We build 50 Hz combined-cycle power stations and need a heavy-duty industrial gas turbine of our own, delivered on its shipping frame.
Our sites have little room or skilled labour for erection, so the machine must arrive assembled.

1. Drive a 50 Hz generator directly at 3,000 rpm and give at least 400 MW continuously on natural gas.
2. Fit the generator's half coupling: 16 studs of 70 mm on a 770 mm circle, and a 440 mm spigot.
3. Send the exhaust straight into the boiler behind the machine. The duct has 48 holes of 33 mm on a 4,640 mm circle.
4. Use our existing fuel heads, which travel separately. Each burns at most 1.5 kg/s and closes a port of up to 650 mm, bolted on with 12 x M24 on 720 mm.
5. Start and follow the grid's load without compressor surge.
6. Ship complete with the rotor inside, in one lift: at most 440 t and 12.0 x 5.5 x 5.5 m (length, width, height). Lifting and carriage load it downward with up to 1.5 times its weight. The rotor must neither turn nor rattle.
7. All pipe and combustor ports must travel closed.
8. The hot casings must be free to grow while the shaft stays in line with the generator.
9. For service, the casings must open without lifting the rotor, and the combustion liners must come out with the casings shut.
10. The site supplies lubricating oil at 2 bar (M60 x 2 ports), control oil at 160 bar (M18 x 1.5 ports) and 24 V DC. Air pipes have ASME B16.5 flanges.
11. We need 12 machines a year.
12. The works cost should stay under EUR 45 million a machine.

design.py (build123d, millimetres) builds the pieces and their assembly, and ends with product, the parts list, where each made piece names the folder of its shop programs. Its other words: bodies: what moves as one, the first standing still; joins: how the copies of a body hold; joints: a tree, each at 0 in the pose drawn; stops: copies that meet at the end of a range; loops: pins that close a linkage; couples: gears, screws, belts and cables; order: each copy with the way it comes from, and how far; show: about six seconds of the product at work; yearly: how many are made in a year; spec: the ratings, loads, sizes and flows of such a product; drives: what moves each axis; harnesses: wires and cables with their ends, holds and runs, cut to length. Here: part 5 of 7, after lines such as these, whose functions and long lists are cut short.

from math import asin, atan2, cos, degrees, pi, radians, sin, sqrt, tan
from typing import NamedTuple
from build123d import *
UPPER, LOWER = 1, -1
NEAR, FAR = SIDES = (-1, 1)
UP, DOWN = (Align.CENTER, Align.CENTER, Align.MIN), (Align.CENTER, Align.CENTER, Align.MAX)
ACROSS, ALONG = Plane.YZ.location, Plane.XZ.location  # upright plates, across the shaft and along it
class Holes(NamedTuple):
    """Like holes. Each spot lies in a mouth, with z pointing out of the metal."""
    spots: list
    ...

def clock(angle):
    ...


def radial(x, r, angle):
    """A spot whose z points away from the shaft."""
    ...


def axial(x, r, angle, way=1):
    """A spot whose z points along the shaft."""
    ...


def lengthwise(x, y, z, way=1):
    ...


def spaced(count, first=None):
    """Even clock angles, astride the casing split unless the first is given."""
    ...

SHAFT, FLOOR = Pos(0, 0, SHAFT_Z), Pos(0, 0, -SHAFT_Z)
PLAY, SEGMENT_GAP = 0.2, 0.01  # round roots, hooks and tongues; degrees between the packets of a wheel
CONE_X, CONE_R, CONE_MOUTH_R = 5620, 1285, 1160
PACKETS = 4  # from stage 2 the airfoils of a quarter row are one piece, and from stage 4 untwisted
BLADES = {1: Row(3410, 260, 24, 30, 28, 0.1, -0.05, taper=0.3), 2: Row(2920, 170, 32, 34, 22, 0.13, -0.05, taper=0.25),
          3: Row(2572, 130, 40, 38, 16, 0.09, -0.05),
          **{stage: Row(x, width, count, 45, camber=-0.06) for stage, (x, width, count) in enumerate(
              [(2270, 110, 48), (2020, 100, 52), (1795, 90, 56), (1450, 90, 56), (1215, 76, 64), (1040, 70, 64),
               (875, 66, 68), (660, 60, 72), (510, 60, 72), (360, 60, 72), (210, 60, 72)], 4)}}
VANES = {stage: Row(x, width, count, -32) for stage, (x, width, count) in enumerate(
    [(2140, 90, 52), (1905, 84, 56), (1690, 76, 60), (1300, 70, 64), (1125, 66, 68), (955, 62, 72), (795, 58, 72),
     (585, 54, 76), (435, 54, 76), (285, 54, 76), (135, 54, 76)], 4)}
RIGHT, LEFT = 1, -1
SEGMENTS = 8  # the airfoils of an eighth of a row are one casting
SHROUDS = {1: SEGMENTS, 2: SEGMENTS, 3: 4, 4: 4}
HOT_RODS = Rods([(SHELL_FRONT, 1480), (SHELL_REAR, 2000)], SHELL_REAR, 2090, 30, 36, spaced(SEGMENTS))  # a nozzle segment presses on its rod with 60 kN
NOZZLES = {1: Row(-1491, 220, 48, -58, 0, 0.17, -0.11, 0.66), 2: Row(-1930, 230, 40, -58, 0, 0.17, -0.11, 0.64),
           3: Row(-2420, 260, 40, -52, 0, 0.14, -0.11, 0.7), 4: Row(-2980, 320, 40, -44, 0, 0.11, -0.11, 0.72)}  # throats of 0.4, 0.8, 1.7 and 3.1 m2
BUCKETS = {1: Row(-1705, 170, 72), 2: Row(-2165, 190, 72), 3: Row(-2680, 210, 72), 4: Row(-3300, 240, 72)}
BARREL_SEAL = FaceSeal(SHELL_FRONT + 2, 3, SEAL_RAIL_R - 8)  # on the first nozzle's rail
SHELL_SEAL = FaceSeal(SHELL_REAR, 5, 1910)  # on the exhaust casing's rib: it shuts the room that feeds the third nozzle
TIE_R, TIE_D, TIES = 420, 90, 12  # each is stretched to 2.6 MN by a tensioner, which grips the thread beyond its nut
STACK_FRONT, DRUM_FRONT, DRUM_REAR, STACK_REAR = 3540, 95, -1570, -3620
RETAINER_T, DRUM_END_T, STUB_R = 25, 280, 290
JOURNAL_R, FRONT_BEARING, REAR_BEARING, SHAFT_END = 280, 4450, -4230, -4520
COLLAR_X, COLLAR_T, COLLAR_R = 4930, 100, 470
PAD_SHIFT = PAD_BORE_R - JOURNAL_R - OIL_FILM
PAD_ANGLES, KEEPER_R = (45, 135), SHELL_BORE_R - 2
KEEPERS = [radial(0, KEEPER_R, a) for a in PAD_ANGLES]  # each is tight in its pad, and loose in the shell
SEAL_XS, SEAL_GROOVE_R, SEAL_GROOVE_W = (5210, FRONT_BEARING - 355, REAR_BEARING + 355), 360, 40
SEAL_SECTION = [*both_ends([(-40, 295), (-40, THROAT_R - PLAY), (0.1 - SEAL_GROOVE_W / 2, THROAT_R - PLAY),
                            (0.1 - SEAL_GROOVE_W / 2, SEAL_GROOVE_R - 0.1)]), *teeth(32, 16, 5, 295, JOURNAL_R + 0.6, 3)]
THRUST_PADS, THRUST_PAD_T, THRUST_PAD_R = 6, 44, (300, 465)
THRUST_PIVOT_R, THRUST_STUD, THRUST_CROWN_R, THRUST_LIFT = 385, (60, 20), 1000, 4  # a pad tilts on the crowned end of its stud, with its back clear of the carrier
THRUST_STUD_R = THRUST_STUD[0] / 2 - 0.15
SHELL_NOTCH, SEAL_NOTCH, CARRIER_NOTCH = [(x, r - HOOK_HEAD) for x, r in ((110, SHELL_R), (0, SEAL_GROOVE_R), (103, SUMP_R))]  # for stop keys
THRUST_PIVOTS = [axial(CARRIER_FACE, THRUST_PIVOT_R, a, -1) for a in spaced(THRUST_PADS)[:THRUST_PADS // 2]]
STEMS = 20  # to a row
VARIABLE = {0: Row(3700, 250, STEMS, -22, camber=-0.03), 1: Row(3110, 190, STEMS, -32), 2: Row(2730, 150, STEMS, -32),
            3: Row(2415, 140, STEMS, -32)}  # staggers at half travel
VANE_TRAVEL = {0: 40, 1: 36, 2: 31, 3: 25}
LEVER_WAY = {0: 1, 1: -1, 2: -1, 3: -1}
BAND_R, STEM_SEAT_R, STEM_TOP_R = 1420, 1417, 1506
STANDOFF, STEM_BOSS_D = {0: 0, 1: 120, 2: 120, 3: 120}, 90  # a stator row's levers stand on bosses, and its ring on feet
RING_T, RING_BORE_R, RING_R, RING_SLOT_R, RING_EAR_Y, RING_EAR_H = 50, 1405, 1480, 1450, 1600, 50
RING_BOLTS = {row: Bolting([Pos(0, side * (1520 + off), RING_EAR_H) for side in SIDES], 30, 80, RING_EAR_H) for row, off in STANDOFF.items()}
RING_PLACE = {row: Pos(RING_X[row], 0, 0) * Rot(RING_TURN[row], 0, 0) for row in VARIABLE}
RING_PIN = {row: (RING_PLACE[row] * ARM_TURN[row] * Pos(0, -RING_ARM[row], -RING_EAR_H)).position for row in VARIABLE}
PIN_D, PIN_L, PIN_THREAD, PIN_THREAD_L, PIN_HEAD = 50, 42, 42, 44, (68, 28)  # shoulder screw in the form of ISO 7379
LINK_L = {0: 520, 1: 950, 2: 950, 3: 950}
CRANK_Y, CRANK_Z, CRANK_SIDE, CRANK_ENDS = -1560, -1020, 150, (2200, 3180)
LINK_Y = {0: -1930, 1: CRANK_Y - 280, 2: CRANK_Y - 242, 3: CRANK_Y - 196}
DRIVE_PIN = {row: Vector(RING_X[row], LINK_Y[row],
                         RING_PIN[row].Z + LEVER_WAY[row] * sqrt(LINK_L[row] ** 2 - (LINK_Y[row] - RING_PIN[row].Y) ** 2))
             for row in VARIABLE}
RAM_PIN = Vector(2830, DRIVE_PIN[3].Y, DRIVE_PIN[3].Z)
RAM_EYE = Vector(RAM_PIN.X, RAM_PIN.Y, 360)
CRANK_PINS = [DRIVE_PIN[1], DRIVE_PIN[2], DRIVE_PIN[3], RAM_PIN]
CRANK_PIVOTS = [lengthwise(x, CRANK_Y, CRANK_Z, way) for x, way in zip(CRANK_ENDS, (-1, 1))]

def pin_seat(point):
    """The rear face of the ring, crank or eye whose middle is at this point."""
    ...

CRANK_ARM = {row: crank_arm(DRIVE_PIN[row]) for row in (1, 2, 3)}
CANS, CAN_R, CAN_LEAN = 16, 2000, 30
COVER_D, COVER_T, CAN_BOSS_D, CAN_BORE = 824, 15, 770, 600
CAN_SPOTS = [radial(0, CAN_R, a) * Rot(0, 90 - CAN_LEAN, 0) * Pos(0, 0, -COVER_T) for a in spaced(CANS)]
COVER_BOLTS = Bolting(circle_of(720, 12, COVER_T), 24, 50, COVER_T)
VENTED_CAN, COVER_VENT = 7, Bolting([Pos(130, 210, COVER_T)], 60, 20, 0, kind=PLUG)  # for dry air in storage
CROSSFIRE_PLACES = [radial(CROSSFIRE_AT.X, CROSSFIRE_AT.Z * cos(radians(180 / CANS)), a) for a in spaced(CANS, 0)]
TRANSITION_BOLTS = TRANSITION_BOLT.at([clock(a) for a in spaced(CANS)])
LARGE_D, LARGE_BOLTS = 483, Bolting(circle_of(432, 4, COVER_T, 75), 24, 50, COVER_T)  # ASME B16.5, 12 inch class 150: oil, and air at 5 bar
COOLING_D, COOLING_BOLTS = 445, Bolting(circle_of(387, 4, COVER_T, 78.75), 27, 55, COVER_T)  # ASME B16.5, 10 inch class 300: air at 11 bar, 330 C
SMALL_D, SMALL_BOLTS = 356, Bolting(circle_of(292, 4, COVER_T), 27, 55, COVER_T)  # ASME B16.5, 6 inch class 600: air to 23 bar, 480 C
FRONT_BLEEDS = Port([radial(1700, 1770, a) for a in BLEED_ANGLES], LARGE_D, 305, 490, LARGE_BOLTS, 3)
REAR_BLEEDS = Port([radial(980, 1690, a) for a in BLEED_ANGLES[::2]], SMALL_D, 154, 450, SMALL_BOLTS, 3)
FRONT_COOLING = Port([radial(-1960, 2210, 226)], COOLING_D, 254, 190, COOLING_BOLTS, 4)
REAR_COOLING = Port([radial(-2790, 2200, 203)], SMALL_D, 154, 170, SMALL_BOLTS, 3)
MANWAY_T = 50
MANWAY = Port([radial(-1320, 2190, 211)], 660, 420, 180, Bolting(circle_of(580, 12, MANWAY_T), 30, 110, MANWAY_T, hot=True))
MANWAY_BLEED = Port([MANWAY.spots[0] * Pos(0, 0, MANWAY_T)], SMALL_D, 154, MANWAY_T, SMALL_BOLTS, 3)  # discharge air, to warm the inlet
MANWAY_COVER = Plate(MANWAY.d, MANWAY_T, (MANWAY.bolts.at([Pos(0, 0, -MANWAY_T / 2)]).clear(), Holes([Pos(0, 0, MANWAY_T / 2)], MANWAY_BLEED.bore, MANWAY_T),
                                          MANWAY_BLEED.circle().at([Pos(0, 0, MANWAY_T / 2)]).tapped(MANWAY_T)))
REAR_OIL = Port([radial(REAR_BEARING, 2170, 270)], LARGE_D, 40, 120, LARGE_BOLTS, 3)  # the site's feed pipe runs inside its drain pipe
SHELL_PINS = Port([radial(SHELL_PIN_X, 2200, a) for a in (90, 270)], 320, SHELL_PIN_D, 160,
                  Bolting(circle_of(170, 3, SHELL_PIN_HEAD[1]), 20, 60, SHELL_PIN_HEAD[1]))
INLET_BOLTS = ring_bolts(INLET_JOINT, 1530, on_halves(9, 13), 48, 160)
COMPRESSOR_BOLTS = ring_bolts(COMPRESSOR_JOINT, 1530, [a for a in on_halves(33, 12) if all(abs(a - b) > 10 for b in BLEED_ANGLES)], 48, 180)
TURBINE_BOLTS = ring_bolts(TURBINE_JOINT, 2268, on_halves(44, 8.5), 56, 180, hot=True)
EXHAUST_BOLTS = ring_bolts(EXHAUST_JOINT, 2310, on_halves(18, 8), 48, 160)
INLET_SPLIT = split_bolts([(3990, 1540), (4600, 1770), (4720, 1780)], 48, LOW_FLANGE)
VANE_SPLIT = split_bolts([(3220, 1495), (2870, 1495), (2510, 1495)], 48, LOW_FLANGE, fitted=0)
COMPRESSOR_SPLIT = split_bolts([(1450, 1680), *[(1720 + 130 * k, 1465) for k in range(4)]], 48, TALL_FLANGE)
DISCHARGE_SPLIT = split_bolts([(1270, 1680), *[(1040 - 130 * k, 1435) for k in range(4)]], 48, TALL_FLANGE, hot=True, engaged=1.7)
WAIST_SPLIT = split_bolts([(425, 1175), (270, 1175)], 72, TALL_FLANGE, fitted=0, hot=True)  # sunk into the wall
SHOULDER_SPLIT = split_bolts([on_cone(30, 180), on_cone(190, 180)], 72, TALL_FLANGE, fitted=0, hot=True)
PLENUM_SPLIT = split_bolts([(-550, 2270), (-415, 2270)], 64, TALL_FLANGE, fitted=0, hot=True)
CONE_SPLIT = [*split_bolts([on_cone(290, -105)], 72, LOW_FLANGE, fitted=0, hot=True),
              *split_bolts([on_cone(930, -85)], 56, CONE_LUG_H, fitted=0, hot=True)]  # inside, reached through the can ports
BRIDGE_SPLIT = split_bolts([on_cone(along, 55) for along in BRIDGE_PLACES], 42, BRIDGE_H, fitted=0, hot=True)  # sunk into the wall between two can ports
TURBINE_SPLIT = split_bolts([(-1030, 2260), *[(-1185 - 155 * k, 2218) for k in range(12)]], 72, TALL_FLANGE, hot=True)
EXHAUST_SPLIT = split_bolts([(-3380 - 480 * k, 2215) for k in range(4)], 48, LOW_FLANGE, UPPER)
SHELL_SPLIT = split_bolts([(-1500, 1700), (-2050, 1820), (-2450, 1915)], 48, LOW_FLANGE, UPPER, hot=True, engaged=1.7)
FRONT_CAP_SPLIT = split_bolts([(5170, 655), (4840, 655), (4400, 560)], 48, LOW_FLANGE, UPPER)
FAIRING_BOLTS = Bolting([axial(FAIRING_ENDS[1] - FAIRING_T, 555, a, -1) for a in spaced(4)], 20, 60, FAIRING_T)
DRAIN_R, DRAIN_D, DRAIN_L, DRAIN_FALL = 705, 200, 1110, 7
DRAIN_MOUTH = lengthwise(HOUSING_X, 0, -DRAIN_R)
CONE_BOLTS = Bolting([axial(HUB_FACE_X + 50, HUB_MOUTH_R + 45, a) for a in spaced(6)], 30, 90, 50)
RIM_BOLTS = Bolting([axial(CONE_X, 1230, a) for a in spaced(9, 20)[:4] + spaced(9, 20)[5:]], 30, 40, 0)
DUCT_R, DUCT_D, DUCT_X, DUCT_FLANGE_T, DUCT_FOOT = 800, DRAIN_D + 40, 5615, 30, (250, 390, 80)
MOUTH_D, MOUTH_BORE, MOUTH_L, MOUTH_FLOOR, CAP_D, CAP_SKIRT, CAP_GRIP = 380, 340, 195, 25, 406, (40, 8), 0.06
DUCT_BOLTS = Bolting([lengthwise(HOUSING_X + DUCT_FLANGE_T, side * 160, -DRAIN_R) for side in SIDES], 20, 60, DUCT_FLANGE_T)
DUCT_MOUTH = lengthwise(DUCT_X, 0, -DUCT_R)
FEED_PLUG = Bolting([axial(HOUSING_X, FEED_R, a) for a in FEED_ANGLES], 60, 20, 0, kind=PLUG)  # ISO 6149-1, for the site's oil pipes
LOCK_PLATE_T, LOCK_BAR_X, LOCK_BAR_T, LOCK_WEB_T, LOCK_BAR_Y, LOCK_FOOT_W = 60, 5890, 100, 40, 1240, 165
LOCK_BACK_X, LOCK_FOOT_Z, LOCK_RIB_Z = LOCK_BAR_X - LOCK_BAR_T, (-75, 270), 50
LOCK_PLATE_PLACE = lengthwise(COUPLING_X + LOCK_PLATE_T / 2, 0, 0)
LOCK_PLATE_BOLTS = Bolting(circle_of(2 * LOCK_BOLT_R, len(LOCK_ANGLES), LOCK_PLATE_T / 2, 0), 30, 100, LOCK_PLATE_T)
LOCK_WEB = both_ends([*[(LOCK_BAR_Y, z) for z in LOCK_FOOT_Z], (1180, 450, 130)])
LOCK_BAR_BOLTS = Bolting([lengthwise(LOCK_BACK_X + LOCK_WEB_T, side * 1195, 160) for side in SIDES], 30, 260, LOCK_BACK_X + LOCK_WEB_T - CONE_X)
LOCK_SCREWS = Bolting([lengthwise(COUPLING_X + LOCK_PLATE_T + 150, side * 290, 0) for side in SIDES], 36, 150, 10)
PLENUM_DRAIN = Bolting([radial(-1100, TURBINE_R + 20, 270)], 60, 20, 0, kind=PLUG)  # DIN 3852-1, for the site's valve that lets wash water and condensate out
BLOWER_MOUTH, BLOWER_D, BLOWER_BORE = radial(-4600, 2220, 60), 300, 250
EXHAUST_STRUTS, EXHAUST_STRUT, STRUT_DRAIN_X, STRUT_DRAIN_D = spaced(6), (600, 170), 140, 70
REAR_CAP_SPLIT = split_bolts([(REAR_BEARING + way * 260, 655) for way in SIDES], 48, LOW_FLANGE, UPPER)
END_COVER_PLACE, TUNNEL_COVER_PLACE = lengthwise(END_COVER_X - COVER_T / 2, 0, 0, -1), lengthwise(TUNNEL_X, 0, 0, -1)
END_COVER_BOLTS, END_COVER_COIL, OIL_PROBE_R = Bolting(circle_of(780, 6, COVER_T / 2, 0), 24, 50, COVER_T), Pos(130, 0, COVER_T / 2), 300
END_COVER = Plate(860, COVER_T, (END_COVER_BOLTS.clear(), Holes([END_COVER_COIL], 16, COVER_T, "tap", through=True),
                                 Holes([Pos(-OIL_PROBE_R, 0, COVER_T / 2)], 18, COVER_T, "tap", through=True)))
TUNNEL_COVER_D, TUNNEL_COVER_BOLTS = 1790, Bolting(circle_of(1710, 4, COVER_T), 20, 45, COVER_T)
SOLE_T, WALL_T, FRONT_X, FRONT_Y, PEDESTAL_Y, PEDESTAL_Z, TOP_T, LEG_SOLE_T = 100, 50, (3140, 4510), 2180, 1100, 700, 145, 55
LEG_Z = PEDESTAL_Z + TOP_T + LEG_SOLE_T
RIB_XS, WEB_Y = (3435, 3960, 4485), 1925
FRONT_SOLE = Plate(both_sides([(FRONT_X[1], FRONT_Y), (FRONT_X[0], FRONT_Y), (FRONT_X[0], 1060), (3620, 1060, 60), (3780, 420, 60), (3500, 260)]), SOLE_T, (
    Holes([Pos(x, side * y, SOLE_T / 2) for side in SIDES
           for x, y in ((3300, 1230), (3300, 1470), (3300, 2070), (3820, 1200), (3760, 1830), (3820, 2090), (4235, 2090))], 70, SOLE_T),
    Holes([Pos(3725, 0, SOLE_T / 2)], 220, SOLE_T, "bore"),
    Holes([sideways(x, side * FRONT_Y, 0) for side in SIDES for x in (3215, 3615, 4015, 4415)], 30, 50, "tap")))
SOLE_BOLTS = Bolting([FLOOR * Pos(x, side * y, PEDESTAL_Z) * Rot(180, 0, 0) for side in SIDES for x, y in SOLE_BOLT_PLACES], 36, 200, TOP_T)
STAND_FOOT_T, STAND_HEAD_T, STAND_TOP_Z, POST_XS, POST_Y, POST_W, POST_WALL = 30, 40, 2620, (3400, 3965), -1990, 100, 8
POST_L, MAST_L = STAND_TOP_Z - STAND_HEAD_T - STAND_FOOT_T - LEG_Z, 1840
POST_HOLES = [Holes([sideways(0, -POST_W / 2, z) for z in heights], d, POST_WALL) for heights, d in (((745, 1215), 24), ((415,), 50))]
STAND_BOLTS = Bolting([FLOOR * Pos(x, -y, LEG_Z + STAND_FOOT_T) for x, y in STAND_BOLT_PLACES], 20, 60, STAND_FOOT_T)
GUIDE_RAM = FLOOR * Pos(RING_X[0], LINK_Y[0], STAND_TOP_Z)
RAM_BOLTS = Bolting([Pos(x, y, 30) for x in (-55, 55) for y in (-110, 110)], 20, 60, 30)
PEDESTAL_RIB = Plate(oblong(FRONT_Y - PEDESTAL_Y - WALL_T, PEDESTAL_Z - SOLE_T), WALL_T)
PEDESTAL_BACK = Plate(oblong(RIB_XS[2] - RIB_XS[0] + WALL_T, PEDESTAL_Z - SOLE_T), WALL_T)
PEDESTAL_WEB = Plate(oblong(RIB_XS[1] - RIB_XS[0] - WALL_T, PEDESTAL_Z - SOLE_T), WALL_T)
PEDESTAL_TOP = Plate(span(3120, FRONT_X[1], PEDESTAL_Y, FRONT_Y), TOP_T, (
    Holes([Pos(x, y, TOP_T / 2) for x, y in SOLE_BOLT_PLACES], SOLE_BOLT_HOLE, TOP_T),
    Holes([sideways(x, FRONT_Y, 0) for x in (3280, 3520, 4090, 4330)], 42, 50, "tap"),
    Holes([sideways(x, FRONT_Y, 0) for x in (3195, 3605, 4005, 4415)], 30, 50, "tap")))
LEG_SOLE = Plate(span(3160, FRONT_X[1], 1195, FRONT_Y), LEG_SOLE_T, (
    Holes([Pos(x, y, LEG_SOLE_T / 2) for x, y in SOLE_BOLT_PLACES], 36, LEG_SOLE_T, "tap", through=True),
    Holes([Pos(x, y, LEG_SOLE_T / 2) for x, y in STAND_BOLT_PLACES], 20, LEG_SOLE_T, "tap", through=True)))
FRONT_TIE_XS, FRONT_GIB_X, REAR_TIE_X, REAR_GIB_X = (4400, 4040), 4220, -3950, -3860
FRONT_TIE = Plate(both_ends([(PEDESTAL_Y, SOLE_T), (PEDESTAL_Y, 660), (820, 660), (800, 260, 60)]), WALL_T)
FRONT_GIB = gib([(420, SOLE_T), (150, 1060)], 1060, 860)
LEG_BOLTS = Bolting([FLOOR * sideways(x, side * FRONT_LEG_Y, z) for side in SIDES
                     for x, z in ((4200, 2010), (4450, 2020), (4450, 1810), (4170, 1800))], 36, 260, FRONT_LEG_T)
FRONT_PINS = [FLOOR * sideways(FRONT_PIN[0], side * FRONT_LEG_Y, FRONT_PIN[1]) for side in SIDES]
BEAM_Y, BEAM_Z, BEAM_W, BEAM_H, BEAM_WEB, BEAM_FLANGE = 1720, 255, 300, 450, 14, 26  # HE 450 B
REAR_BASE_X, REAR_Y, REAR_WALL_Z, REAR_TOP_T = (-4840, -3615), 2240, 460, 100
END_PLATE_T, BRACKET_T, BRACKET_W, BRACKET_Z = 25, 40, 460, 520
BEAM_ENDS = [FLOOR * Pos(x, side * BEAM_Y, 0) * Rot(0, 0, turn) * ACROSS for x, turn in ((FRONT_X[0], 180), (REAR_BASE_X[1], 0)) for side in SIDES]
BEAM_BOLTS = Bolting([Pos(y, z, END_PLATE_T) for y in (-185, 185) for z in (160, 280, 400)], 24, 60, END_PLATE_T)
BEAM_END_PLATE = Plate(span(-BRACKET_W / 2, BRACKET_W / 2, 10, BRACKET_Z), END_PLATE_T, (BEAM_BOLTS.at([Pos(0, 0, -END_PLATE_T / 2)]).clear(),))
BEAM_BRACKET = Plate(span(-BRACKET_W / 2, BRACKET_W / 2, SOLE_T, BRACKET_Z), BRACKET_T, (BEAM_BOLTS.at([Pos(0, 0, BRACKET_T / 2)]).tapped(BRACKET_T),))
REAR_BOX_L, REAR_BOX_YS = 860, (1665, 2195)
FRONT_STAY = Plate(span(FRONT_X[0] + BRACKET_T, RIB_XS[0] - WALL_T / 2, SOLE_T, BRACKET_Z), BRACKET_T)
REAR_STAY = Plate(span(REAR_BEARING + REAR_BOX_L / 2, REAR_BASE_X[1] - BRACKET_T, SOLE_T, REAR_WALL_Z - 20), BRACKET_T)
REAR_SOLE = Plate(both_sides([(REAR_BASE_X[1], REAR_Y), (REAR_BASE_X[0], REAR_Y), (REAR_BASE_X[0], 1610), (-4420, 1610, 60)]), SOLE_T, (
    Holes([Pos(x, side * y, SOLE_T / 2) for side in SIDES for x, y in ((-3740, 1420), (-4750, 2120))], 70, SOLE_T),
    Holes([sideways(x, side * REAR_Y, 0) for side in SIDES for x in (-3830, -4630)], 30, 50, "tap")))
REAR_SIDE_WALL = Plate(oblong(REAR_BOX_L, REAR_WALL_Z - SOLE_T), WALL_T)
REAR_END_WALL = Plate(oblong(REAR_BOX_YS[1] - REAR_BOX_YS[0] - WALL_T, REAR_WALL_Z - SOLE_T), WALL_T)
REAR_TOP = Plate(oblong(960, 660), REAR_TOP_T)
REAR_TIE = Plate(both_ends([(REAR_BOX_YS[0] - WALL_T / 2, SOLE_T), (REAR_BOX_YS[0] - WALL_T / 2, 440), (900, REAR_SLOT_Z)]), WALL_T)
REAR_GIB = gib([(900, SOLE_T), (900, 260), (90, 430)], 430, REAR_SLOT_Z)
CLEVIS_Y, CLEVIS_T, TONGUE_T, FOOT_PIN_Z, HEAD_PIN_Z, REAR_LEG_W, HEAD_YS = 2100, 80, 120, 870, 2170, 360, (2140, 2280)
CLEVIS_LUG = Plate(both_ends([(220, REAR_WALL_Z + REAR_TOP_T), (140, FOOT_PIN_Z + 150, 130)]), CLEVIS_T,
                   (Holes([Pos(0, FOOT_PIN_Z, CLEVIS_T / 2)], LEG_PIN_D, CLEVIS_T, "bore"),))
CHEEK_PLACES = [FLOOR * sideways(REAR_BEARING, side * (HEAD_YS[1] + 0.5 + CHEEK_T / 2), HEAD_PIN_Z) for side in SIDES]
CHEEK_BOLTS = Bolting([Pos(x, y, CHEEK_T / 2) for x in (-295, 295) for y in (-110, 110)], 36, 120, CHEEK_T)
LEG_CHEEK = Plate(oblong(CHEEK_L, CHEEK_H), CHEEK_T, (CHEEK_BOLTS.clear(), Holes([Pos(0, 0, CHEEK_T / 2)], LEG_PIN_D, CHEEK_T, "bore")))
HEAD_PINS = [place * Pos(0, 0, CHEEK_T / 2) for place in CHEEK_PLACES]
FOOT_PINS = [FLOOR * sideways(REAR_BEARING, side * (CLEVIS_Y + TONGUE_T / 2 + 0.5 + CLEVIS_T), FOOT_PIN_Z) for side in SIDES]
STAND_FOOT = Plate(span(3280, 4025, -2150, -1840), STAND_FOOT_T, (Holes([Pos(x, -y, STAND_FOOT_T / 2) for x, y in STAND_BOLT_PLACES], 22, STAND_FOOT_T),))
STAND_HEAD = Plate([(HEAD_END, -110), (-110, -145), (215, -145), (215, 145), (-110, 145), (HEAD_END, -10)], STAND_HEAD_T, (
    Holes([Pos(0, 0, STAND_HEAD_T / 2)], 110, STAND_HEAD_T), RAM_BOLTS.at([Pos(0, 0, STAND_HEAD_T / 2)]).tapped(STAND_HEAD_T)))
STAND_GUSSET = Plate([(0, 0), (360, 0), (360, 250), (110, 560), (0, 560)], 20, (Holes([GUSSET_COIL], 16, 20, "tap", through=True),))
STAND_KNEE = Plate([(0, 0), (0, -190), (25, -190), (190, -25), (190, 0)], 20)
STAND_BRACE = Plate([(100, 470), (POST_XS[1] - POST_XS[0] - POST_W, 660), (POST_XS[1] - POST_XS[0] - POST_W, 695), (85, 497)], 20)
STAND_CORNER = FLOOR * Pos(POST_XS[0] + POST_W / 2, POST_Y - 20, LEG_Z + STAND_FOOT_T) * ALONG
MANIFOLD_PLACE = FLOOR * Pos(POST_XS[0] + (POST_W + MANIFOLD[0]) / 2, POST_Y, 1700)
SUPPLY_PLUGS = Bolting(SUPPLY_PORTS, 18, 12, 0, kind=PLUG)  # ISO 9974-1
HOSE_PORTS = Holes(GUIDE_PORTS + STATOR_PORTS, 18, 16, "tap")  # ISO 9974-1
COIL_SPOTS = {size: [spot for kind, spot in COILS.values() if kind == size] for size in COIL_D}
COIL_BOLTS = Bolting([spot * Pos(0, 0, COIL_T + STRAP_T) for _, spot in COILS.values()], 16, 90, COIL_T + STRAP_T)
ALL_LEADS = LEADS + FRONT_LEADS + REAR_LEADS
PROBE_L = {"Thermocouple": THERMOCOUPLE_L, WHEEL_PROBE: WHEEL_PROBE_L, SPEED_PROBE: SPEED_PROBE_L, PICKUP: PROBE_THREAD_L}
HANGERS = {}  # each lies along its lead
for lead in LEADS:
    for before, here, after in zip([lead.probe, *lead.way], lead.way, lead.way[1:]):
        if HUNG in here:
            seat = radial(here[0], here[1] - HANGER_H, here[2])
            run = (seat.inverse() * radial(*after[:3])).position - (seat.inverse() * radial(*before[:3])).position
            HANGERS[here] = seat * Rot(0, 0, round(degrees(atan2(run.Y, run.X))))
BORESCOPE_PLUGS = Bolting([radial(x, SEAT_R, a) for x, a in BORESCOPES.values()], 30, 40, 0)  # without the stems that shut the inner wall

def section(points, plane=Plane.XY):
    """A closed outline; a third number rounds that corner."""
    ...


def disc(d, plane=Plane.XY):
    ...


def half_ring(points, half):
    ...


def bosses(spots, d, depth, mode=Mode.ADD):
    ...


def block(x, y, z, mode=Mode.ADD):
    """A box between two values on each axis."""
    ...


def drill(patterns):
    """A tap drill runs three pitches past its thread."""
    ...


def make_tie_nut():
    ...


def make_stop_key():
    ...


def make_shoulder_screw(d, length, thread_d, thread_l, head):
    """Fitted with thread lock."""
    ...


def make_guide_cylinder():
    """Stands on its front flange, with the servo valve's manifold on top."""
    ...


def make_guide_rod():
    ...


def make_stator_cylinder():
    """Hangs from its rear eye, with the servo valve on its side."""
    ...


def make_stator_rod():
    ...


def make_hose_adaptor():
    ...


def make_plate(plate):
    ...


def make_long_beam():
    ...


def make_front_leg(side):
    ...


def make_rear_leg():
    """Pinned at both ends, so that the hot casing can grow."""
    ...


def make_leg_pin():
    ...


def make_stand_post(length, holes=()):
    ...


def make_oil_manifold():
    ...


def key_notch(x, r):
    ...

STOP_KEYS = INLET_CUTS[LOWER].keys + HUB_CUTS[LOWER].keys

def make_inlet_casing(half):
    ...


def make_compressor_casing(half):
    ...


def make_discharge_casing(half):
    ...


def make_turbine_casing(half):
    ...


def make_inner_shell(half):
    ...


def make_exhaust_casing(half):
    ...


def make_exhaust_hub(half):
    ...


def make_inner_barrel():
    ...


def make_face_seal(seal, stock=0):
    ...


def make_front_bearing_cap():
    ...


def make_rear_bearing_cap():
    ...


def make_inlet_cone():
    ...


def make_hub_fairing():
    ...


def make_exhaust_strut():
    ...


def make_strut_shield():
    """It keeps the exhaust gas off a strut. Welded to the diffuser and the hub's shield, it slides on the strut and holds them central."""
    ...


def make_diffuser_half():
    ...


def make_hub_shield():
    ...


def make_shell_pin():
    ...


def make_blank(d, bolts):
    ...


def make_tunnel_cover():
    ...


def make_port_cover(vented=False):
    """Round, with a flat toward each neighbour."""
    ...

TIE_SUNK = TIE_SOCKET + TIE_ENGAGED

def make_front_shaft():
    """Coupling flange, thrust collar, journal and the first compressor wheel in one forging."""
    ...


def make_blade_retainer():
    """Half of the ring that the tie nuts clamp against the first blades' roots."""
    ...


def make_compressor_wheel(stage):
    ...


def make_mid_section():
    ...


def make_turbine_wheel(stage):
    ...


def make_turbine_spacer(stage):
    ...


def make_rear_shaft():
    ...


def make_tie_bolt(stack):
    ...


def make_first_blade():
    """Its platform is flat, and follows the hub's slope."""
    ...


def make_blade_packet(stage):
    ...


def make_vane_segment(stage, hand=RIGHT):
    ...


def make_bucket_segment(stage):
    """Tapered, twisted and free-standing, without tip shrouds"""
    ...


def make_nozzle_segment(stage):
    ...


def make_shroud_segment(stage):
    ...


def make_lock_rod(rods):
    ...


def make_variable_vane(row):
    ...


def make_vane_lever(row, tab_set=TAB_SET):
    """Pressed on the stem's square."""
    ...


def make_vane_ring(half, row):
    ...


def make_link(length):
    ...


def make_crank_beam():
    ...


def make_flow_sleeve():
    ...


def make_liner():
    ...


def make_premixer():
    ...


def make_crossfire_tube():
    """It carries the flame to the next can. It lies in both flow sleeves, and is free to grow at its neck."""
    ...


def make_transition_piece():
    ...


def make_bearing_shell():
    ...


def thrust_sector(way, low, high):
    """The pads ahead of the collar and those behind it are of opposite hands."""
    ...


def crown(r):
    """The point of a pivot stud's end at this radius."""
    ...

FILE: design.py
def make_thrust_pad(way):
    """The six are turned to one height and share the load without levelling links"""
    with BuildPart() as pad:
        add(thrust_sector(way, THRUST_LIFT, THRUST_LIFT + THRUST_PAD_T))
        with BuildSketch(Plane.XZ):
            with BuildLine():
                ThreePointArc(crown(0), crown(THRUST_STUD_R / 2), crown(THRUST_STUD_R))
                Polyline(crown(THRUST_STUD_R), (THRUST_STUD_R, THRUST_LIFT), (0, THRUST_LIFT), crown(0))
            make_face()
        revolve(axis=Axis.Z)
    return pad.part


def make_oil_seal():
    with BuildPart() as seal:
        half_ring(SEAL_SECTION, UPPER)
        key_notch(*SEAL_NOTCH)
    return seal.part


DUCT_HOLES = [DUCT_BOLTS.clear(), Holes([DUCT_MOUTH], MOUTH_BORE, CAP_SKIRT[0] + 10, "bore")]


def duct_casting(stock=0):
    """The front bearing's drain falls to the mouth that the site's pipe joins."""
    foot, neck = DRAIN_MOUTH * Pos(0, 0, DUCT_FLANGE_T), lengthwise(DUCT_X - MOUTH_L, 0, 40 - DUCT_R)
    fall = neck.position - foot.position
    with BuildPart() as duct:
        with BuildSketch(Plane(foot)):
            RectangleRounded(*DUCT_FOOT)
        extrude(amount=-DUCT_FLANGE_T - stock)
        bosses([DUCT_MOUTH * Pos(0, 0, stock)], MOUTH_D, MOUTH_L + stock)
        bosses([DUCT_MOUTH * Pos(0, 0, stock)], MOUTH_BORE - 10, MOUTH_L - MOUTH_FLOOR + stock, Mode.SUBTRACT)
        extrude(disc(DUCT_D, Plane(foot)), fall.length, dir=fall.normalized())
        extrude(disc(DRAIN_D, Plane(foot)), fall.length, dir=fall.normalized(), mode=Mode.SUBTRACT)
        extrude(disc(DRAIN_D, Plane(foot)), -DUCT_FLANGE_T - stock, mode=Mode.SUBTRACT)
        extrude(disc(DRAIN_D, Plane(neck)), MOUTH_FLOOR, mode=Mode.SUBTRACT)
    return duct.part


def make_pipe_plug(d, bore):
    """Without the ribs that it grips by"""
    depth, wall = CAP_SKIRT
    with BuildPart() as cap:
        Cylinder(d / 2, COVER_T, align=UP)
        Cylinder((bore + CAP_GRIP) / 2, depth, align=DOWN)
        Cylinder(bore / 2 - wall, depth, align=DOWN, mode=Mode.SUBTRACT)
        bosses([Pos(0, 0, COVER_T)], bore, COVER_T - wall, Mode.SUBTRACT)
    return cap.part


def make_oil_drain():
    with BuildPart() as duct:
        add(duct_casting())
        drill(DUCT_HOLES)
    return duct.part


LOCK_BAR_HOLES = [LOCK_BAR_BOLTS.clear(), LOCK_SCREWS.tapped(LOCK_BAR_T)]


def make_lock_bar():
    with BuildPart() as bar:
        extrude(section(LOCK_WEB, Plane.YZ.offset(LOCK_BACK_X)), LOCK_WEB_T)
        block((LOCK_BACK_X, LOCK_BAR_X), (-LOCK_BAR_Y, LOCK_BAR_Y), (LOCK_FOOT_Z[0], LOCK_RIB_Z))
        for side in SIDES:
            block((CONE_X, LOCK_BACK_X), (side * (LOCK_BAR_Y - LOCK_FOOT_W), side * LOCK_BAR_Y), LOCK_FOOT_Z)
        drill(LOCK_BAR_HOLES)
    return bar.part


# ================================================================ where the copies are, measured from the shaft
HERE, OVER = Location(), Rot(180, 0, 0)
HALF_NAME = {LOWER: "lower", UPPER: "upper"}
CASINGS = ("Inlet casing", "Compressor casing", "Discharge casing", "Turbine casing", "Inner shell", "Exhaust casing", "Exhaust hub")
BEARINGS = (FRONT_BEARING, REAR_BEARING)


def round_the_shaft(count):
    """Segments from the near side of the split on: the lower ones first."""
    return [Rot(180 + 360 * k / count, 0, 0) for k in range(count)]


def flat_pair(z):
    return [FLOOR * Pos(0, 0, z) * turn for turn in (OVER, HERE)]


def stem_places(row):
    """The vanes stand closed."""
    return [radial(VARIABLE[row].x, 0, a) * Rot(0, 0, -VANE_TRAVEL[row] / 2) for a in spaced(STEMS)]


def lever_places(row):
    return [s * Pos(0, 0, STEM_SEAT_R + STANDOFF[row] + PLAY) * Rot(0, 0, 90 + 90 * LEVER_WAY[row]) for s in stem_places(row)]


def behind(pin):
    """The middle of the eye on this pin."""
    return pin - Vector((RING_T + PIN_L) / 2, 0, 0)


def link_place(row):
    return Plane(behind(DRIVE_PIN[row]), RING_PIN[row] - DRIVE_PIN[row], (1, 0, 0)).location


THRUST_FACES = [Pos(COLLAR_X, 0, 0) * half * Rot(0, 0, turn) for half in (OVER, HERE) for turn in (0, 180)]
TIE_ENDS = {"Compressor": [radial(DRUM_FRONT - TIE_SUNK, TIE_R, a) for a in spaced(TIES)],
            "Turbine": [radial(DRUM_REAR + TIE_SUNK, TIE_R, a) * Rot(0, 0, 180) for a in spaced(TIES)]}
PEDESTAL_MID, REAR_BOX_MID = (SOLE_T + PEDESTAL_Z) / 2, (SOLE_T + REAR_WALL_Z) / 2
PLACES = {
    "Front sole": [FLOOR * Pos(0, 0, SOLE_T / 2)],
    "Pedestal rib": [FLOOR * Pos(x, side * (FRONT_Y + PEDESTAL_Y + WALL_T) / 2, PEDESTAL_MID) * ACROSS for side in SIDES for x in RIB_XS],
    "Pedestal web": [FLOOR * Pos((a + b) / 2, side * WEB_Y, PEDESTAL_MID) * ALONG for side in SIDES for a, b in zip(RIB_XS, RIB_XS[1:])],
    "Pedestal back": [FLOOR * Pos(RIB_XS[1], side * (PEDESTAL_Y + WALL_T / 2), PEDESTAL_MID) * ALONG for side in SIDES],
    "Pedestal top": flat_pair(PEDESTAL_Z + TOP_T / 2),
    "Front tie": [FLOOR * Pos(x, 0, 0) * ACROSS for x in FRONT_TIE_XS],
    "Front gib": [FLOOR * Pos(FRONT_GIB_X, 0, 0) * ACROSS],
    "Front stay": [FLOOR * Pos(0, side * BEAM_Y, 0) * ALONG for side in SIDES],
    "Leg sole": flat_pair(LEG_Z - LEG_SOLE_T / 2),
    "Front leg near": [FLOOR],
    "Front leg far": [FLOOR],
    "Beam bracket": [end * Pos(0, 0, -BRACKET_T / 2) for end in BEAM_ENDS],
    "Beam end plate": [end * Pos(0, 0, END_PLATE_T / 2) for end in BEAM_ENDS],
    "Long beam": [FLOOR * Pos((FRONT_X[0] + REAR_BASE_X[1]) / 2, side * BEAM_Y, BEAM_Z) for side in SIDES],
    "Rear sole": [FLOOR * Pos(0, 0, SOLE_T / 2)],
    "Rear side wall": [FLOOR * Pos(REAR_BEARING, side * y, REAR_BOX_MID) * ALONG for side in SIDES for y in REAR_BOX_YS],
    "Rear end wall": [FLOOR * Pos(REAR_BEARING + way * (REAR_BOX_L - WALL_T) / 2, side * sum(REAR_BOX_YS) / 2, REAR_BOX_MID) * ACROSS for side in SIDES for way in SIDES],
    "Rear top": [FLOOR * Pos(REAR_BEARING, side * sum(REAR_BOX_YS) / 2, REAR_WALL_Z + REAR_TOP_T / 2) for side in SIDES],
    "Rear tie": [FLOOR * Pos(REAR_TIE_X, 0, 0) * ACROSS],
    "Rear gib": [FLOOR * Pos(REAR_GIB_X, 0, 0) * ACROSS],
    "Rear stay": [FLOOR * Pos(0, side * BEAM_Y, 0) * ALONG for side in SIDES],
    "Clevis lug": [FLOOR * Pos(REAR_BEARING, side * (CLEVIS_Y + way * (TONGUE_T + 1 + CLEVIS_T) / 2), 0) * ALONG for side in SIDES for way in SIDES],
    "Rear leg": [FLOOR * Pos(REAR_BEARING, 0, 0) * Rot(0, 0, turn) for turn in (180, 0)],
    "Leg cheek": CHEEK_PLACES,
    "Leg pin": FOOT_PINS + HEAD_PINS + FRONT_PINS,
    **{f"{casing} {half}": [HERE] for casing in CASINGS for half in HALF_NAME.values()},
    **{name: round_the_shaft(2) for name in ("Inner barrel", "Barrel seal", "Shell seal")},
    "Inlet cone": [HERE],
    "Hub fairing": round_the_shaft(2),
    **{name: [radial(REAR_BEARING, 0, a) for a in EXHAUST_STRUTS] for name in ("Exhaust strut", "Strut shield")},
    **{name: round_the_shaft(2) for name in ("Diffuser half", "Hub shield")},
    "Tunnel cover": [TUNNEL_COVER_PLACE],
    "Blower port cap": [BLOWER_MOUTH],
    "Shell pin": SHELL_PINS.spots,
    "Port cover": CAN_SPOTS[:VENTED_CAN] + CAN_SPOTS[VENTED_CAN + 1:],
    "Port cover vented": [CAN_SPOTS[VENTED_CAN]],
    "Large blank": FRONT_BLEEDS.spots + REAR_OIL.spots,
    "Cooling blank": FRONT_COOLING.spots,
    "Small blank": REAR_BLEEDS.spots + REAR_COOLING.spots + MANWAY_BLEED.spots,
    "Manway cover": [MANWAY.spots[0] * Pos(0, 0, MANWAY_T / 2)],
    "Bearing end cover": [END_COVER_PLACE],
    **{f"{end} bearing cap": [HERE] for end in ("Front", "Rear")},
    "Front shaft": [HERE],
    "Blade retainer": [half * Pos(STACK_FRONT, 0, 0) * ACROSS for half in (OVER, HERE)],
    "First blade": [clock(a) for a in spaced(BLADES[1].count)],
    **{f"Compressor wheel {stage}": [HERE] for stage in BLADES if stage > 1},
    **{f"Blade packet {stage}": round_the_shaft(PACKETS) for stage in BLADES if stage > 1},
    "Mid section": [HERE],
    **{f"Turbine wheel {stage}": [HERE] for stage in BUCKETS},
    **{f"Turbine spacer {stage}": [HERE] for stage in BUCKETS if stage + 1 in BUCKETS},
    **{f"Bucket segment {stage}": round_the_shaft(SEGMENTS) for stage in BUCKETS},
    "Rear shaft": [HERE],
    **{f"{stack} tie bolt": ends for stack, ends in TIE_ENDS.items()},
    "Tie nut": [axial(x, TIE_R, a, way) for x, way in ((STACK_FRONT + RETAINER_T, 1), (STACK_REAR, -1)) for a in spaced(TIES)],
    **{f"{name} {stage}": round_the_shaft(PACKETS)[k::2] for k, name in enumerate(("Vane segment", "Left vane segment")) for stage in VANES},
    **{f"Nozzle segment {stage}": round_the_shaft(SEGMENTS) for stage in NOZZLES},
    **{f"Shroud segment {stage}": round_the_shaft(count) for stage, count in SHROUDS.items()},
    "Turbine lock rod": [head * Rot(0, -90, 0) for head in HOT_RODS.heads()],
    "Stop key": STOP_KEYS,
    **{f"Variable vane {row}": stem_places(row) for row in VARIABLE},
    "Guide lever": lever_places(0),
    "Vane lever": [place for row in (1, 2, 3) for place in lever_places(row)],
    **{name: [RING_PLACE[0]] for name in ("Guide ring upper", "Guide ring lower")},
    **{name: [RING_PLACE[row] for row in (1, 2, 3)] for name in ("Vane ring upper", "Stator ring lower")},
    "Guide link": [link_place(0)],
    "Stator link": [link_place(row) for row in (1, 2, 3)],
    "Crank beam": [HERE],
    **{f"Crank arm {row}": [Pos(pin.X, CRANK_Y, CRANK_Z) * ACROSS for pin in CRANK_PINS if pin.Y == LINK_Y[row]] for row in CRANK_ARM},
    "Shoulder screw": [*map(pin_seat, (*RING_PIN.values(), DRIVE_PIN[0], *CRANK_PINS, RAM_EYE)), *CRANK_PIVOTS],
    "Guide cylinder": [GUIDE_RAM],
    "Guide rod": [Pos(DRIVE_PIN[0])],
    "Stator cylinder": [Pos(behind(RAM_EYE))],
    "Stator rod": [Pos(behind(RAM_PIN))],
    "Stand foot": [FLOOR * Pos(0, 0, LEG_Z + STAND_FOOT_T / 2)],
    **{name: [FLOOR * Pos(x, POST_Y, LEG_Z + STAND_FOOT_T)] for name, x in zip(("Stand mast", "Stand post"), POST_XS)},
    "Stand gusset": [STAND_CORNER],
    "Stand brace": [STAND_CORNER * Pos(0, 0, -STAND_BRACE.t)],
    "Stand knee": [FLOOR * Pos(x, POST_Y, STAND_TOP_Z - STAND_HEAD_T) * Rot(0, 0, turn) * Pos(POST_W / 2, 0, 0) * ALONG for x, turn in zip(POST_XS, (0, 180))],
    "Oil manifold": [MANIFOLD_PLACE],
    "Hose adaptor": [MANIFOLD_PLACE * port for port in HOSE_PORTS.spots],
    "Stand head": [GUIDE_RAM * Pos(0, 0, -STAND_HEAD_T / 2)],
    "Flow sleeve": CAN_SPOTS,
    "Liner": CAN_SPOTS,
    "Premixer": CAN_SPOTS,
    "Crossfire tube": [place * Rot(0, -CAN_LEAN, 0) for place in CROSSFIRE_PLACES],
    "Transition piece": [clock(a) for a in spaced(CANS)],
    "Bearing shell": [Pos(x, 0, 0) * half for half in (OVER, HERE) for x in BEARINGS],
    "Journal pad": [Pos(x, 0, 0) * half * radial(0, -PAD_SHIFT, a) for half in (OVER, HERE) for x in BEARINGS for a in PAD_ANGLES],
    "Pad screw": [Pos(x, 0, 0) * half * keeper for half in (OVER, HERE) for x in BEARINGS for keeper in KEEPERS],
    "Thrust carrier": THRUST_FACES,
    **{f"Thrust pad {end}": [face * pivot for face in THRUST_FACES[k::2] for pivot in THRUST_PIVOTS] for k, end in enumerate(("front", "rear"))},
    "Oil seal": [Pos(x, 0, 0) * half for half in (OVER, HERE) for x in SEAL_XS],
    "Oil drain": [HERE],
    "Drain cap": [DUCT_MOUTH],
    "Lock plate": [LOCK_PLATE_PLACE],
    "Lock bar": [HERE],
    **{name: [lead.spot() for lead in ALL_LEADS if lead.name == name] for name in PROBE_L},
    "Conduit hanger": list(HANGERS.values()),
    **{f"Lead coil {size}": spots for size, spots in COIL_SPOTS.items()},
}

BOLTINGS = [SOLE_BOLTS, BEAM_BOLTS.at(BEAM_ENDS), LEG_BOLTS, CHEEK_BOLTS.at(CHEEK_PLACES), INLET_BOLTS, COMPRESSOR_BOLTS, TURBINE_BOLTS, EXHAUST_BOLTS,
            *INLET_SPLIT, *VANE_SPLIT, *COMPRESSOR_SPLIT, *DISCHARGE_SPLIT, *WAIST_SPLIT, *SHOULDER_SPLIT, *PLENUM_SPLIT, *CONE_SPLIT, *BRIDGE_SPLIT,
            *TURBINE_SPLIT, *EXHAUST_SPLIT, *SHELL_SPLIT, *FRONT_CAP_SPLIT, *REAR_CAP_SPLIT, COVER_BOLTS.at(CAN_SPOTS), COVER_VENT.at([CAN_SPOTS[VENTED_CAN]]),
            *[p.bolts.at(p.spots) for p in (FRONT_BLEEDS, REAR_BLEEDS, FRONT_COOLING, REAR_COOLING, MANWAY, MANWAY_BLEED, REAR_OIL, SHELL_PINS)],
            END_COVER_BOLTS.at([END_COVER_PLACE]), TUNNEL_COVER_BOLTS.at([TUNNEL_COVER_PLACE]), TRANSITION_BOLTS,
            *[RING_BOLTS[row].at([RING_PLACE[row]]) for row in VARIABLE], STAND_BOLTS, RAM_BOLTS.at([GUIDE_RAM]), CONE_BOLTS, FAIRING_BOLTS, RIM_BOLTS, DUCT_BOLTS,
            FEED_PLUG, LOCK_PLATE_BOLTS.at([LOCK_PLATE_PLACE]), LOCK_BAR_BOLTS, LOCK_SCREWS, COIL_BOLTS, BORESCOPE_PLUGS, SUPPLY_PLUGS.at([MANIFOLD_PLACE]), PLENUM_DRAIN]
for bolting in BOLTINGS:
    PLACES.setdefault(bolting.name(), []).extend(bolting.spots)


def placed(name, piece):
    return [SHAFT * place * piece for place in PLACES[name]]


if __name__ == "__main__":
    assembly = Compound(children=[
        *placed("Front sole", make_plate(FRONT_SOLE)),  # Front sole
        *placed("Pedestal rib", make_plate(PEDESTAL_RIB)),  # Pedestal rib
        *placed("Pedestal web", make_plate(PEDESTAL_WEB)),  # Pedestal web
        *placed("Pedestal back", make_plate(PEDESTAL_BACK)),  # Pedestal back
        *placed("Pedestal top", make_plate(PEDESTAL_TOP)),  # Pedestal top
        *placed("Front tie", make_plate(FRONT_TIE)),  # Front tie
        *placed("Front gib", make_plate(FRONT_GIB)),  # Front gib
        *placed("Front stay", make_plate(FRONT_STAY)),  # Front stay
        *placed("Leg sole", make_plate(LEG_SOLE)),  # Leg sole
        *placed("Front leg near", make_front_leg(NEAR)),  # Front leg near
        *placed("Front leg far", make_front_leg(FAR)),  # Front leg far
        *placed("Beam bracket", make_plate(BEAM_BRACKET)),  # Beam bracket
        *placed("Beam end plate", make_plate(BEAM_END_PLATE)),  # Beam end plate
        *placed("Long beam", make_long_beam()),  # Long beam
        *placed("Rear sole", make_plate(REAR_SOLE)),  # Rear sole
        *placed("Rear side wall", make_plate(REAR_SIDE_WALL)),  # Rear side wall
        *placed("Rear end wall", make_plate(REAR_END_WALL)),  # Rear end wall
        *placed("Rear top", make_plate(REAR_TOP)),  # Rear top
        *placed("Rear tie", make_plate(REAR_TIE)),  # Rear tie
        *placed("Rear gib", make_plate(REAR_GIB)),  # Rear gib
        *placed("Rear stay", make_plate(REAR_STAY)),  # Rear stay
        *placed("Clevis lug", make_plate(CLEVIS_LUG)),  # Clevis lug
        *placed("Rear leg", make_rear_leg()),  # Rear leg
        *placed("Leg cheek", make_plate(LEG_CHEEK)),  # Leg cheek
        *placed("Leg pin", make_leg_pin()),  # Leg pin
        *placed("Inner shell upper", make_inner_shell(UPPER)),  # Inner shell upper
        *placed("Exhaust casing upper", make_exhaust_casing(UPPER)),  # Exhaust casing upper
        *placed("Exhaust casing lower", make_exhaust_casing(LOWER)),  # Exhaust casing lower
        *placed("Exhaust hub lower", make_exhaust_hub(LOWER)),  # Exhaust hub lower
        *placed("Exhaust hub upper", make_exhaust_hub(UPPER)),  # Exhaust hub upper
        *placed("Inner barrel", make_inner_barrel()),  # Inner barrel
        *placed("Barrel seal", make_face_seal(BARREL_SEAL)),  # Barrel seal
        *placed("Shell seal", make_face_seal(SHELL_SEAL)),  # Shell seal
        *placed("Inlet cone", make_inlet_cone()),  # Inlet cone
        *placed("Hub fairing", make_hub_fairing()),  # Hub fairing
        *placed("Exhaust strut", make_exhaust_strut()),  # Exhaust strut
        *placed("Strut shield", make_strut_shield()),  # Strut shield
        *placed("Diffuser half", make_diffuser_half()),  # Diffuser half
        *placed("Hub shield", make_hub_shield()),  # Hub shield
        *placed("Tunnel cover", make_tunnel_cover()),  # Tunnel cover
        *placed("Blower port cap", make_pipe_plug(BLOWER_D, BLOWER_BORE)),  # Blower port cap
        *placed("Turbine casing lower", make_turbine_casing(LOWER)),  # Turbine casing lower
        *placed("Shell pin", make_shell_pin()),  # Shell pin
        *placed("Port cover", make_port_cover()),  # Port cover
        *placed("Port cover vented", make_port_cover(vented=True)),  # Port cover vented
        *placed("Large blank", make_blank(LARGE_D, LARGE_BOLTS)),  # Large blank
        *placed("Cooling blank", make_blank(COOLING_D, COOLING_BOLTS)),  # Cooling blank
        *placed("Small blank", make_blank(SMALL_D, SMALL_BOLTS)),  # Small blank
        *placed("Manway cover", make_plate(MANWAY_COVER)),  # Manway cover
        *placed("Bearing end cover", make_plate(END_COVER)),  # Bearing end cover
        *placed("Inlet casing lower", make_inlet_casing(LOWER)),  # Inlet casing lower
        *placed("Front bearing cap", make_front_bearing_cap()),  # Front bearing cap
        *placed("Rear bearing cap", make_rear_bearing_cap()),  # Rear bearing cap
        *placed("Front shaft", make_front_shaft()),  # Front shaft
        *placed("Blade retainer", make_blade_retainer()),  # Blade retainer
        *placed("First blade", make_first_blade()),  # First blade
        *placed("Compressor wheel 2", make_compressor_wheel(2)),  # Compressor wheel 2
        *placed("Compressor wheel 3", make_compressor_wheel(3)),  # Compressor wheel 3
        *placed("Compressor wheel 4", make_compressor_wheel(4)),  # Compressor wheel 4
        *placed("Compressor wheel 5", make_compressor_wheel(5)),  # Compressor wheel 5
        *placed("Compressor wheel 6", make_compressor_wheel(6)),  # Compressor wheel 6
        *placed("Compressor wheel 7", make_compressor_wheel(7)),  # Compressor wheel 7
        *placed("Compressor wheel 8", make_compressor_wheel(8)),  # Compressor wheel 8
        *placed("Compressor wheel 9", make_compressor_wheel(9)),  # Compressor wheel 9
        *placed("Compressor wheel 10", make_compressor_wheel(10)),  # Compressor wheel 10
        *placed("Compressor wheel 11", make_compressor_wheel(11)),  # Compressor wheel 11
        *placed("Compressor wheel 12", make_compressor_wheel(12)),  # Compressor wheel 12
        *placed("Compressor wheel 13", make_compressor_wheel(13)),  # Compressor wheel 13
        *placed("Compressor wheel 14", make_compressor_wheel(14)),  # Compressor wheel 14
        *placed("Blade packet 2", make_blade_packet(2)),  # Blade packet 2
        *placed("Blade packet 3", make_blade_packet(3)),  # Blade packet 3
        *placed("Blade packet 4", make_blade_packet(4)),  # Blade packet 4
        *placed("Blade packet 5", make_blade_packet(5)),  # Blade packet 5
        *placed("Blade packet 6", make_blade_packet(6)),  # Blade packet 6
        *placed("Blade packet 7", make_blade_packet(7)),  # Blade packet 7
        *placed("Blade packet 8", make_blade_packet(8)),  # Blade packet 8
        *placed("Blade packet 9", make_blade_packet(9)),  # Blade packet 9
        *placed("Blade packet 10", make_blade_packet(10)),  # Blade packet 10
        *placed("Blade packet 11", make_blade_packet(11)),  # Blade packet 11
        *placed("Blade packet 12", make_blade_packet(12)),  # Blade packet 12
        *placed("Blade packet 13", make_blade_packet(13)),  # Blade packet 13
        *placed("Blade packet 14", make_blade_packet(14)),  # Blade packet 14
        *placed("Mid section", make_mid_section()),  # Mid section
        *placed("Turbine wheel 1", make_turbine_wheel(1)),  # Turbine wheel 1
        *placed("Turbine wheel 2", make_turbine_wheel(2)),  # Turbine wheel 2
        *placed("Turbine wheel 3", make_turbine_wheel(3)),  # Turbine wheel 3
        *placed("Turbine wheel 4", make_turbine_wheel(4)),  # Turbine wheel 4
        *placed("Turbine spacer 1", make_turbine_spacer(1)),  # Turbine spacer 1
        *placed("Turbine spacer 2", make_turbine_spacer(2)),  # Turbine spacer 2
        *placed("Turbine spacer 3", make_turbine_spacer(3)),  # Turbine spacer 3
        *placed("Bucket segment 1", make_bucket_segment(1)),  # Bucket segment 1
        *placed("Bucket segment 2", make_bucket_segment(2)),  # Bucket segment 2
        *placed("Bucket segment 3", make_bucket_segment(3)),  # Bucket segment 3
        *placed("Bucket segment 4", make_bucket_segment(4)),  # Bucket segment 4
        *placed("Rear shaft", make_rear_shaft()),  # Rear shaft
        *placed("Compressor tie bolt", make_tie_bolt("Compressor")),  # Compressor tie bolt
        *placed("Turbine tie bolt", make_tie_bolt("Turbine")),  # Turbine tie bolt
        *placed("Tie nut", make_tie_nut()),  # Tie nut
        *placed("Compressor casing lower", make_compressor_casing(LOWER)),  # Compressor casing lower
        *placed("Vane segment 4", make_vane_segment(4)),  # Vane segment 4
        *placed("Left vane segment 4", make_vane_segment(4, LEFT)),  # Left vane segment 4
        *placed("Vane segment 5", make_vane_segment(5)),  # Vane segment 5
        *placed("Left vane segment 5", make_vane_segment(5, LEFT)),  # Left vane segment 5
        *placed("Vane segment 6", make_vane_segment(6)),  # Vane segment 6
        *placed("Left vane segment 6", make_vane_segment(6, LEFT)),  # Left vane segment 6
        *placed("Discharge casing lower", make_discharge_casing(LOWER)),  # Discharge casing lower
        *placed("Vane segment 7", make_vane_segment(7)),  # Vane segment 7
        *placed("Left vane segment 7", make_vane_segment(7, LEFT)),  # Left vane segment 7
        *placed("Vane segment 8", make_vane_segment(8)),  # Vane segment 8
        *placed("Left vane segment 8", make_vane_segment(8, LEFT)),  # Left vane segment 8
        *placed("Vane segment 9", make_vane_segment(9)),  # Vane segment 9
        *placed("Left vane segment 9", make_vane_segment(9, LEFT)),  # Left vane segment 9
        *placed("Vane segment 10", make_vane_segment(10)),  # Vane segment 10
        *placed("Left vane segment 10", make_vane_segment(10, LEFT)),  # Left vane segment 10
        *placed("Vane segment 11", make_vane_segment(11)),  # Vane segment 11
        *placed("Left vane segment 11", make_vane_segment(11, LEFT)),  # Left vane segment 11
        *placed("Vane segment 12", make_vane_segment(12)),  # Vane segment 12
        *placed("Left vane segment 12", make_vane_segment(12, LEFT)),  # Left vane segment 12
        *placed("Vane segment 13", make_vane_segment(13)),  # Vane segment 13
        *placed("Left vane segment 13", make_vane_segment(13, LEFT)),  # Left vane segment 13
        *placed("Vane segment 14", make_vane_segment(14)),  # Vane segment 14
        *placed("Left vane segment 14", make_vane_segment(14, LEFT)),  # Left vane segment 14
        *placed("Nozzle segment 1", make_nozzle_segment(1)),  # Nozzle segment 1
        *placed("Nozzle segment 2", make_nozzle_segment(2)),  # Nozzle segment 2
        *placed("Nozzle segment 3", make_nozzle_segment(3)),  # Nozzle segment 3
        *placed("Nozzle segment 4", make_nozzle_segment(4)),  # Nozzle segment 4
        *placed("Inner shell lower", make_inner_shell(LOWER)),  # Inner shell lower
        *placed("Shroud segment 1", make_shroud_segment(1)),  # Shroud segment 1
        *placed("Shroud segment 2", make_shroud_segment(2)),  # Shroud segment 2
        *placed("Shroud segment 3", make_shroud_segment(3)),  # Shroud segment 3
        *placed("Shroud segment 4", make_shroud_segment(4)),  # Shroud segment 4
        *placed("Turbine lock rod", make_lock_rod(HOT_RODS)),  # Turbine lock rod
        *placed("Stop key", make_stop_key()),  # Stop key
        *placed("Variable vane 0", make_variable_vane(0)),  # Variable vane 0
        *placed("Variable vane 1", make_variable_vane(1)),  # Variable vane 1
        *placed("Variable vane 2", make_variable_vane(2)),  # Variable vane 2
        *placed("Variable vane 3", make_variable_vane(3)),  # Variable vane 3
        *placed("Compressor casing upper", make_compressor_casing(UPPER)),  # Compressor casing upper
        *placed("Guide lever", make_vane_lever(0)),  # Guide lever
        *placed("Vane lever", make_vane_lever(1)),  # Vane lever
        *placed("Guide ring upper", make_vane_ring(UPPER, 0)),  # Guide ring upper
        *placed("Guide ring lower", make_vane_ring(LOWER, 0)),  # Guide ring lower
        *placed("Vane ring upper", make_vane_ring(UPPER, 1)),  # Vane ring upper
        *placed("Stator ring lower", make_vane_ring(LOWER, 1)),  # Stator ring lower
        *placed("Inlet casing upper", make_inlet_casing(UPPER)),  # Inlet casing upper
        *placed("Guide link", make_link(LINK_L[0])),  # Guide link
        *placed("Stator link", make_link(LINK_L[1])),  # Stator link
        *placed("Crank beam", make_crank_beam()),  # Crank beam
        *placed("Crank arm 1", make_plate(CRANK_ARM[1])),  # Crank arm 1
        *placed("Crank arm 2", make_plate(CRANK_ARM[2])),  # Crank arm 2
        *placed("Crank arm 3", make_plate(CRANK_ARM[3])),  # Crank arm 3
        *placed("Shoulder screw", make_shoulder_screw(PIN_D, PIN_L, PIN_THREAD, PIN_THREAD_L, PIN_HEAD)),  # Shoulder screw
        *placed("Guide cylinder", make_guide_cylinder()),  # Guide cylinder
        *placed("Guide rod", make_guide_rod()),  # Guide rod
        *placed("Stator cylinder", make_stator_cylinder()),  # Stator cylinder
        *placed("Stator rod", make_stator_rod()),  # Stator rod
        *placed("Stand foot", make_plate(STAND_FOOT)),  # Stand foot
        *placed("Stand mast", make_stand_post(MAST_L)),  # Stand mast
        *placed("Stand post", make_stand_post(POST_L, POST_HOLES)),  # Stand post
        *placed("Stand gusset", make_plate(STAND_GUSSET)),  # Stand gusset
        *placed("Stand brace", make_plate(STAND_BRACE)),  # Stand brace
        *placed("Stand knee", make_plate(STAND_KNEE)),  # Stand knee
        *placed("Oil manifold", make_oil_manifold()),  # Oil manifold
        *placed("Hose adaptor", make_hose_adaptor()),  # Hose adaptor
        *placed("Stand head", make_plate(STAND_HEAD)),  # Stand head
        *placed("Discharge casing upper", make_discharge_casing(UPPER)),  # Discharge casing upper
        *placed("Flow sleeve", make_flow_sleeve()),  # Flow sleeve
        *placed("Liner", make_liner()),  # Liner
        *placed("Premixer", make_premixer()),  # Premixer
        *placed("Crossfire tube", make_crossfire_tube()),  # Crossfire tube
        *placed("Transition piece", make_transition_piece()),  # Transition piece
        *placed("Bearing shell", make_bearing_shell()),  # Bearing shell
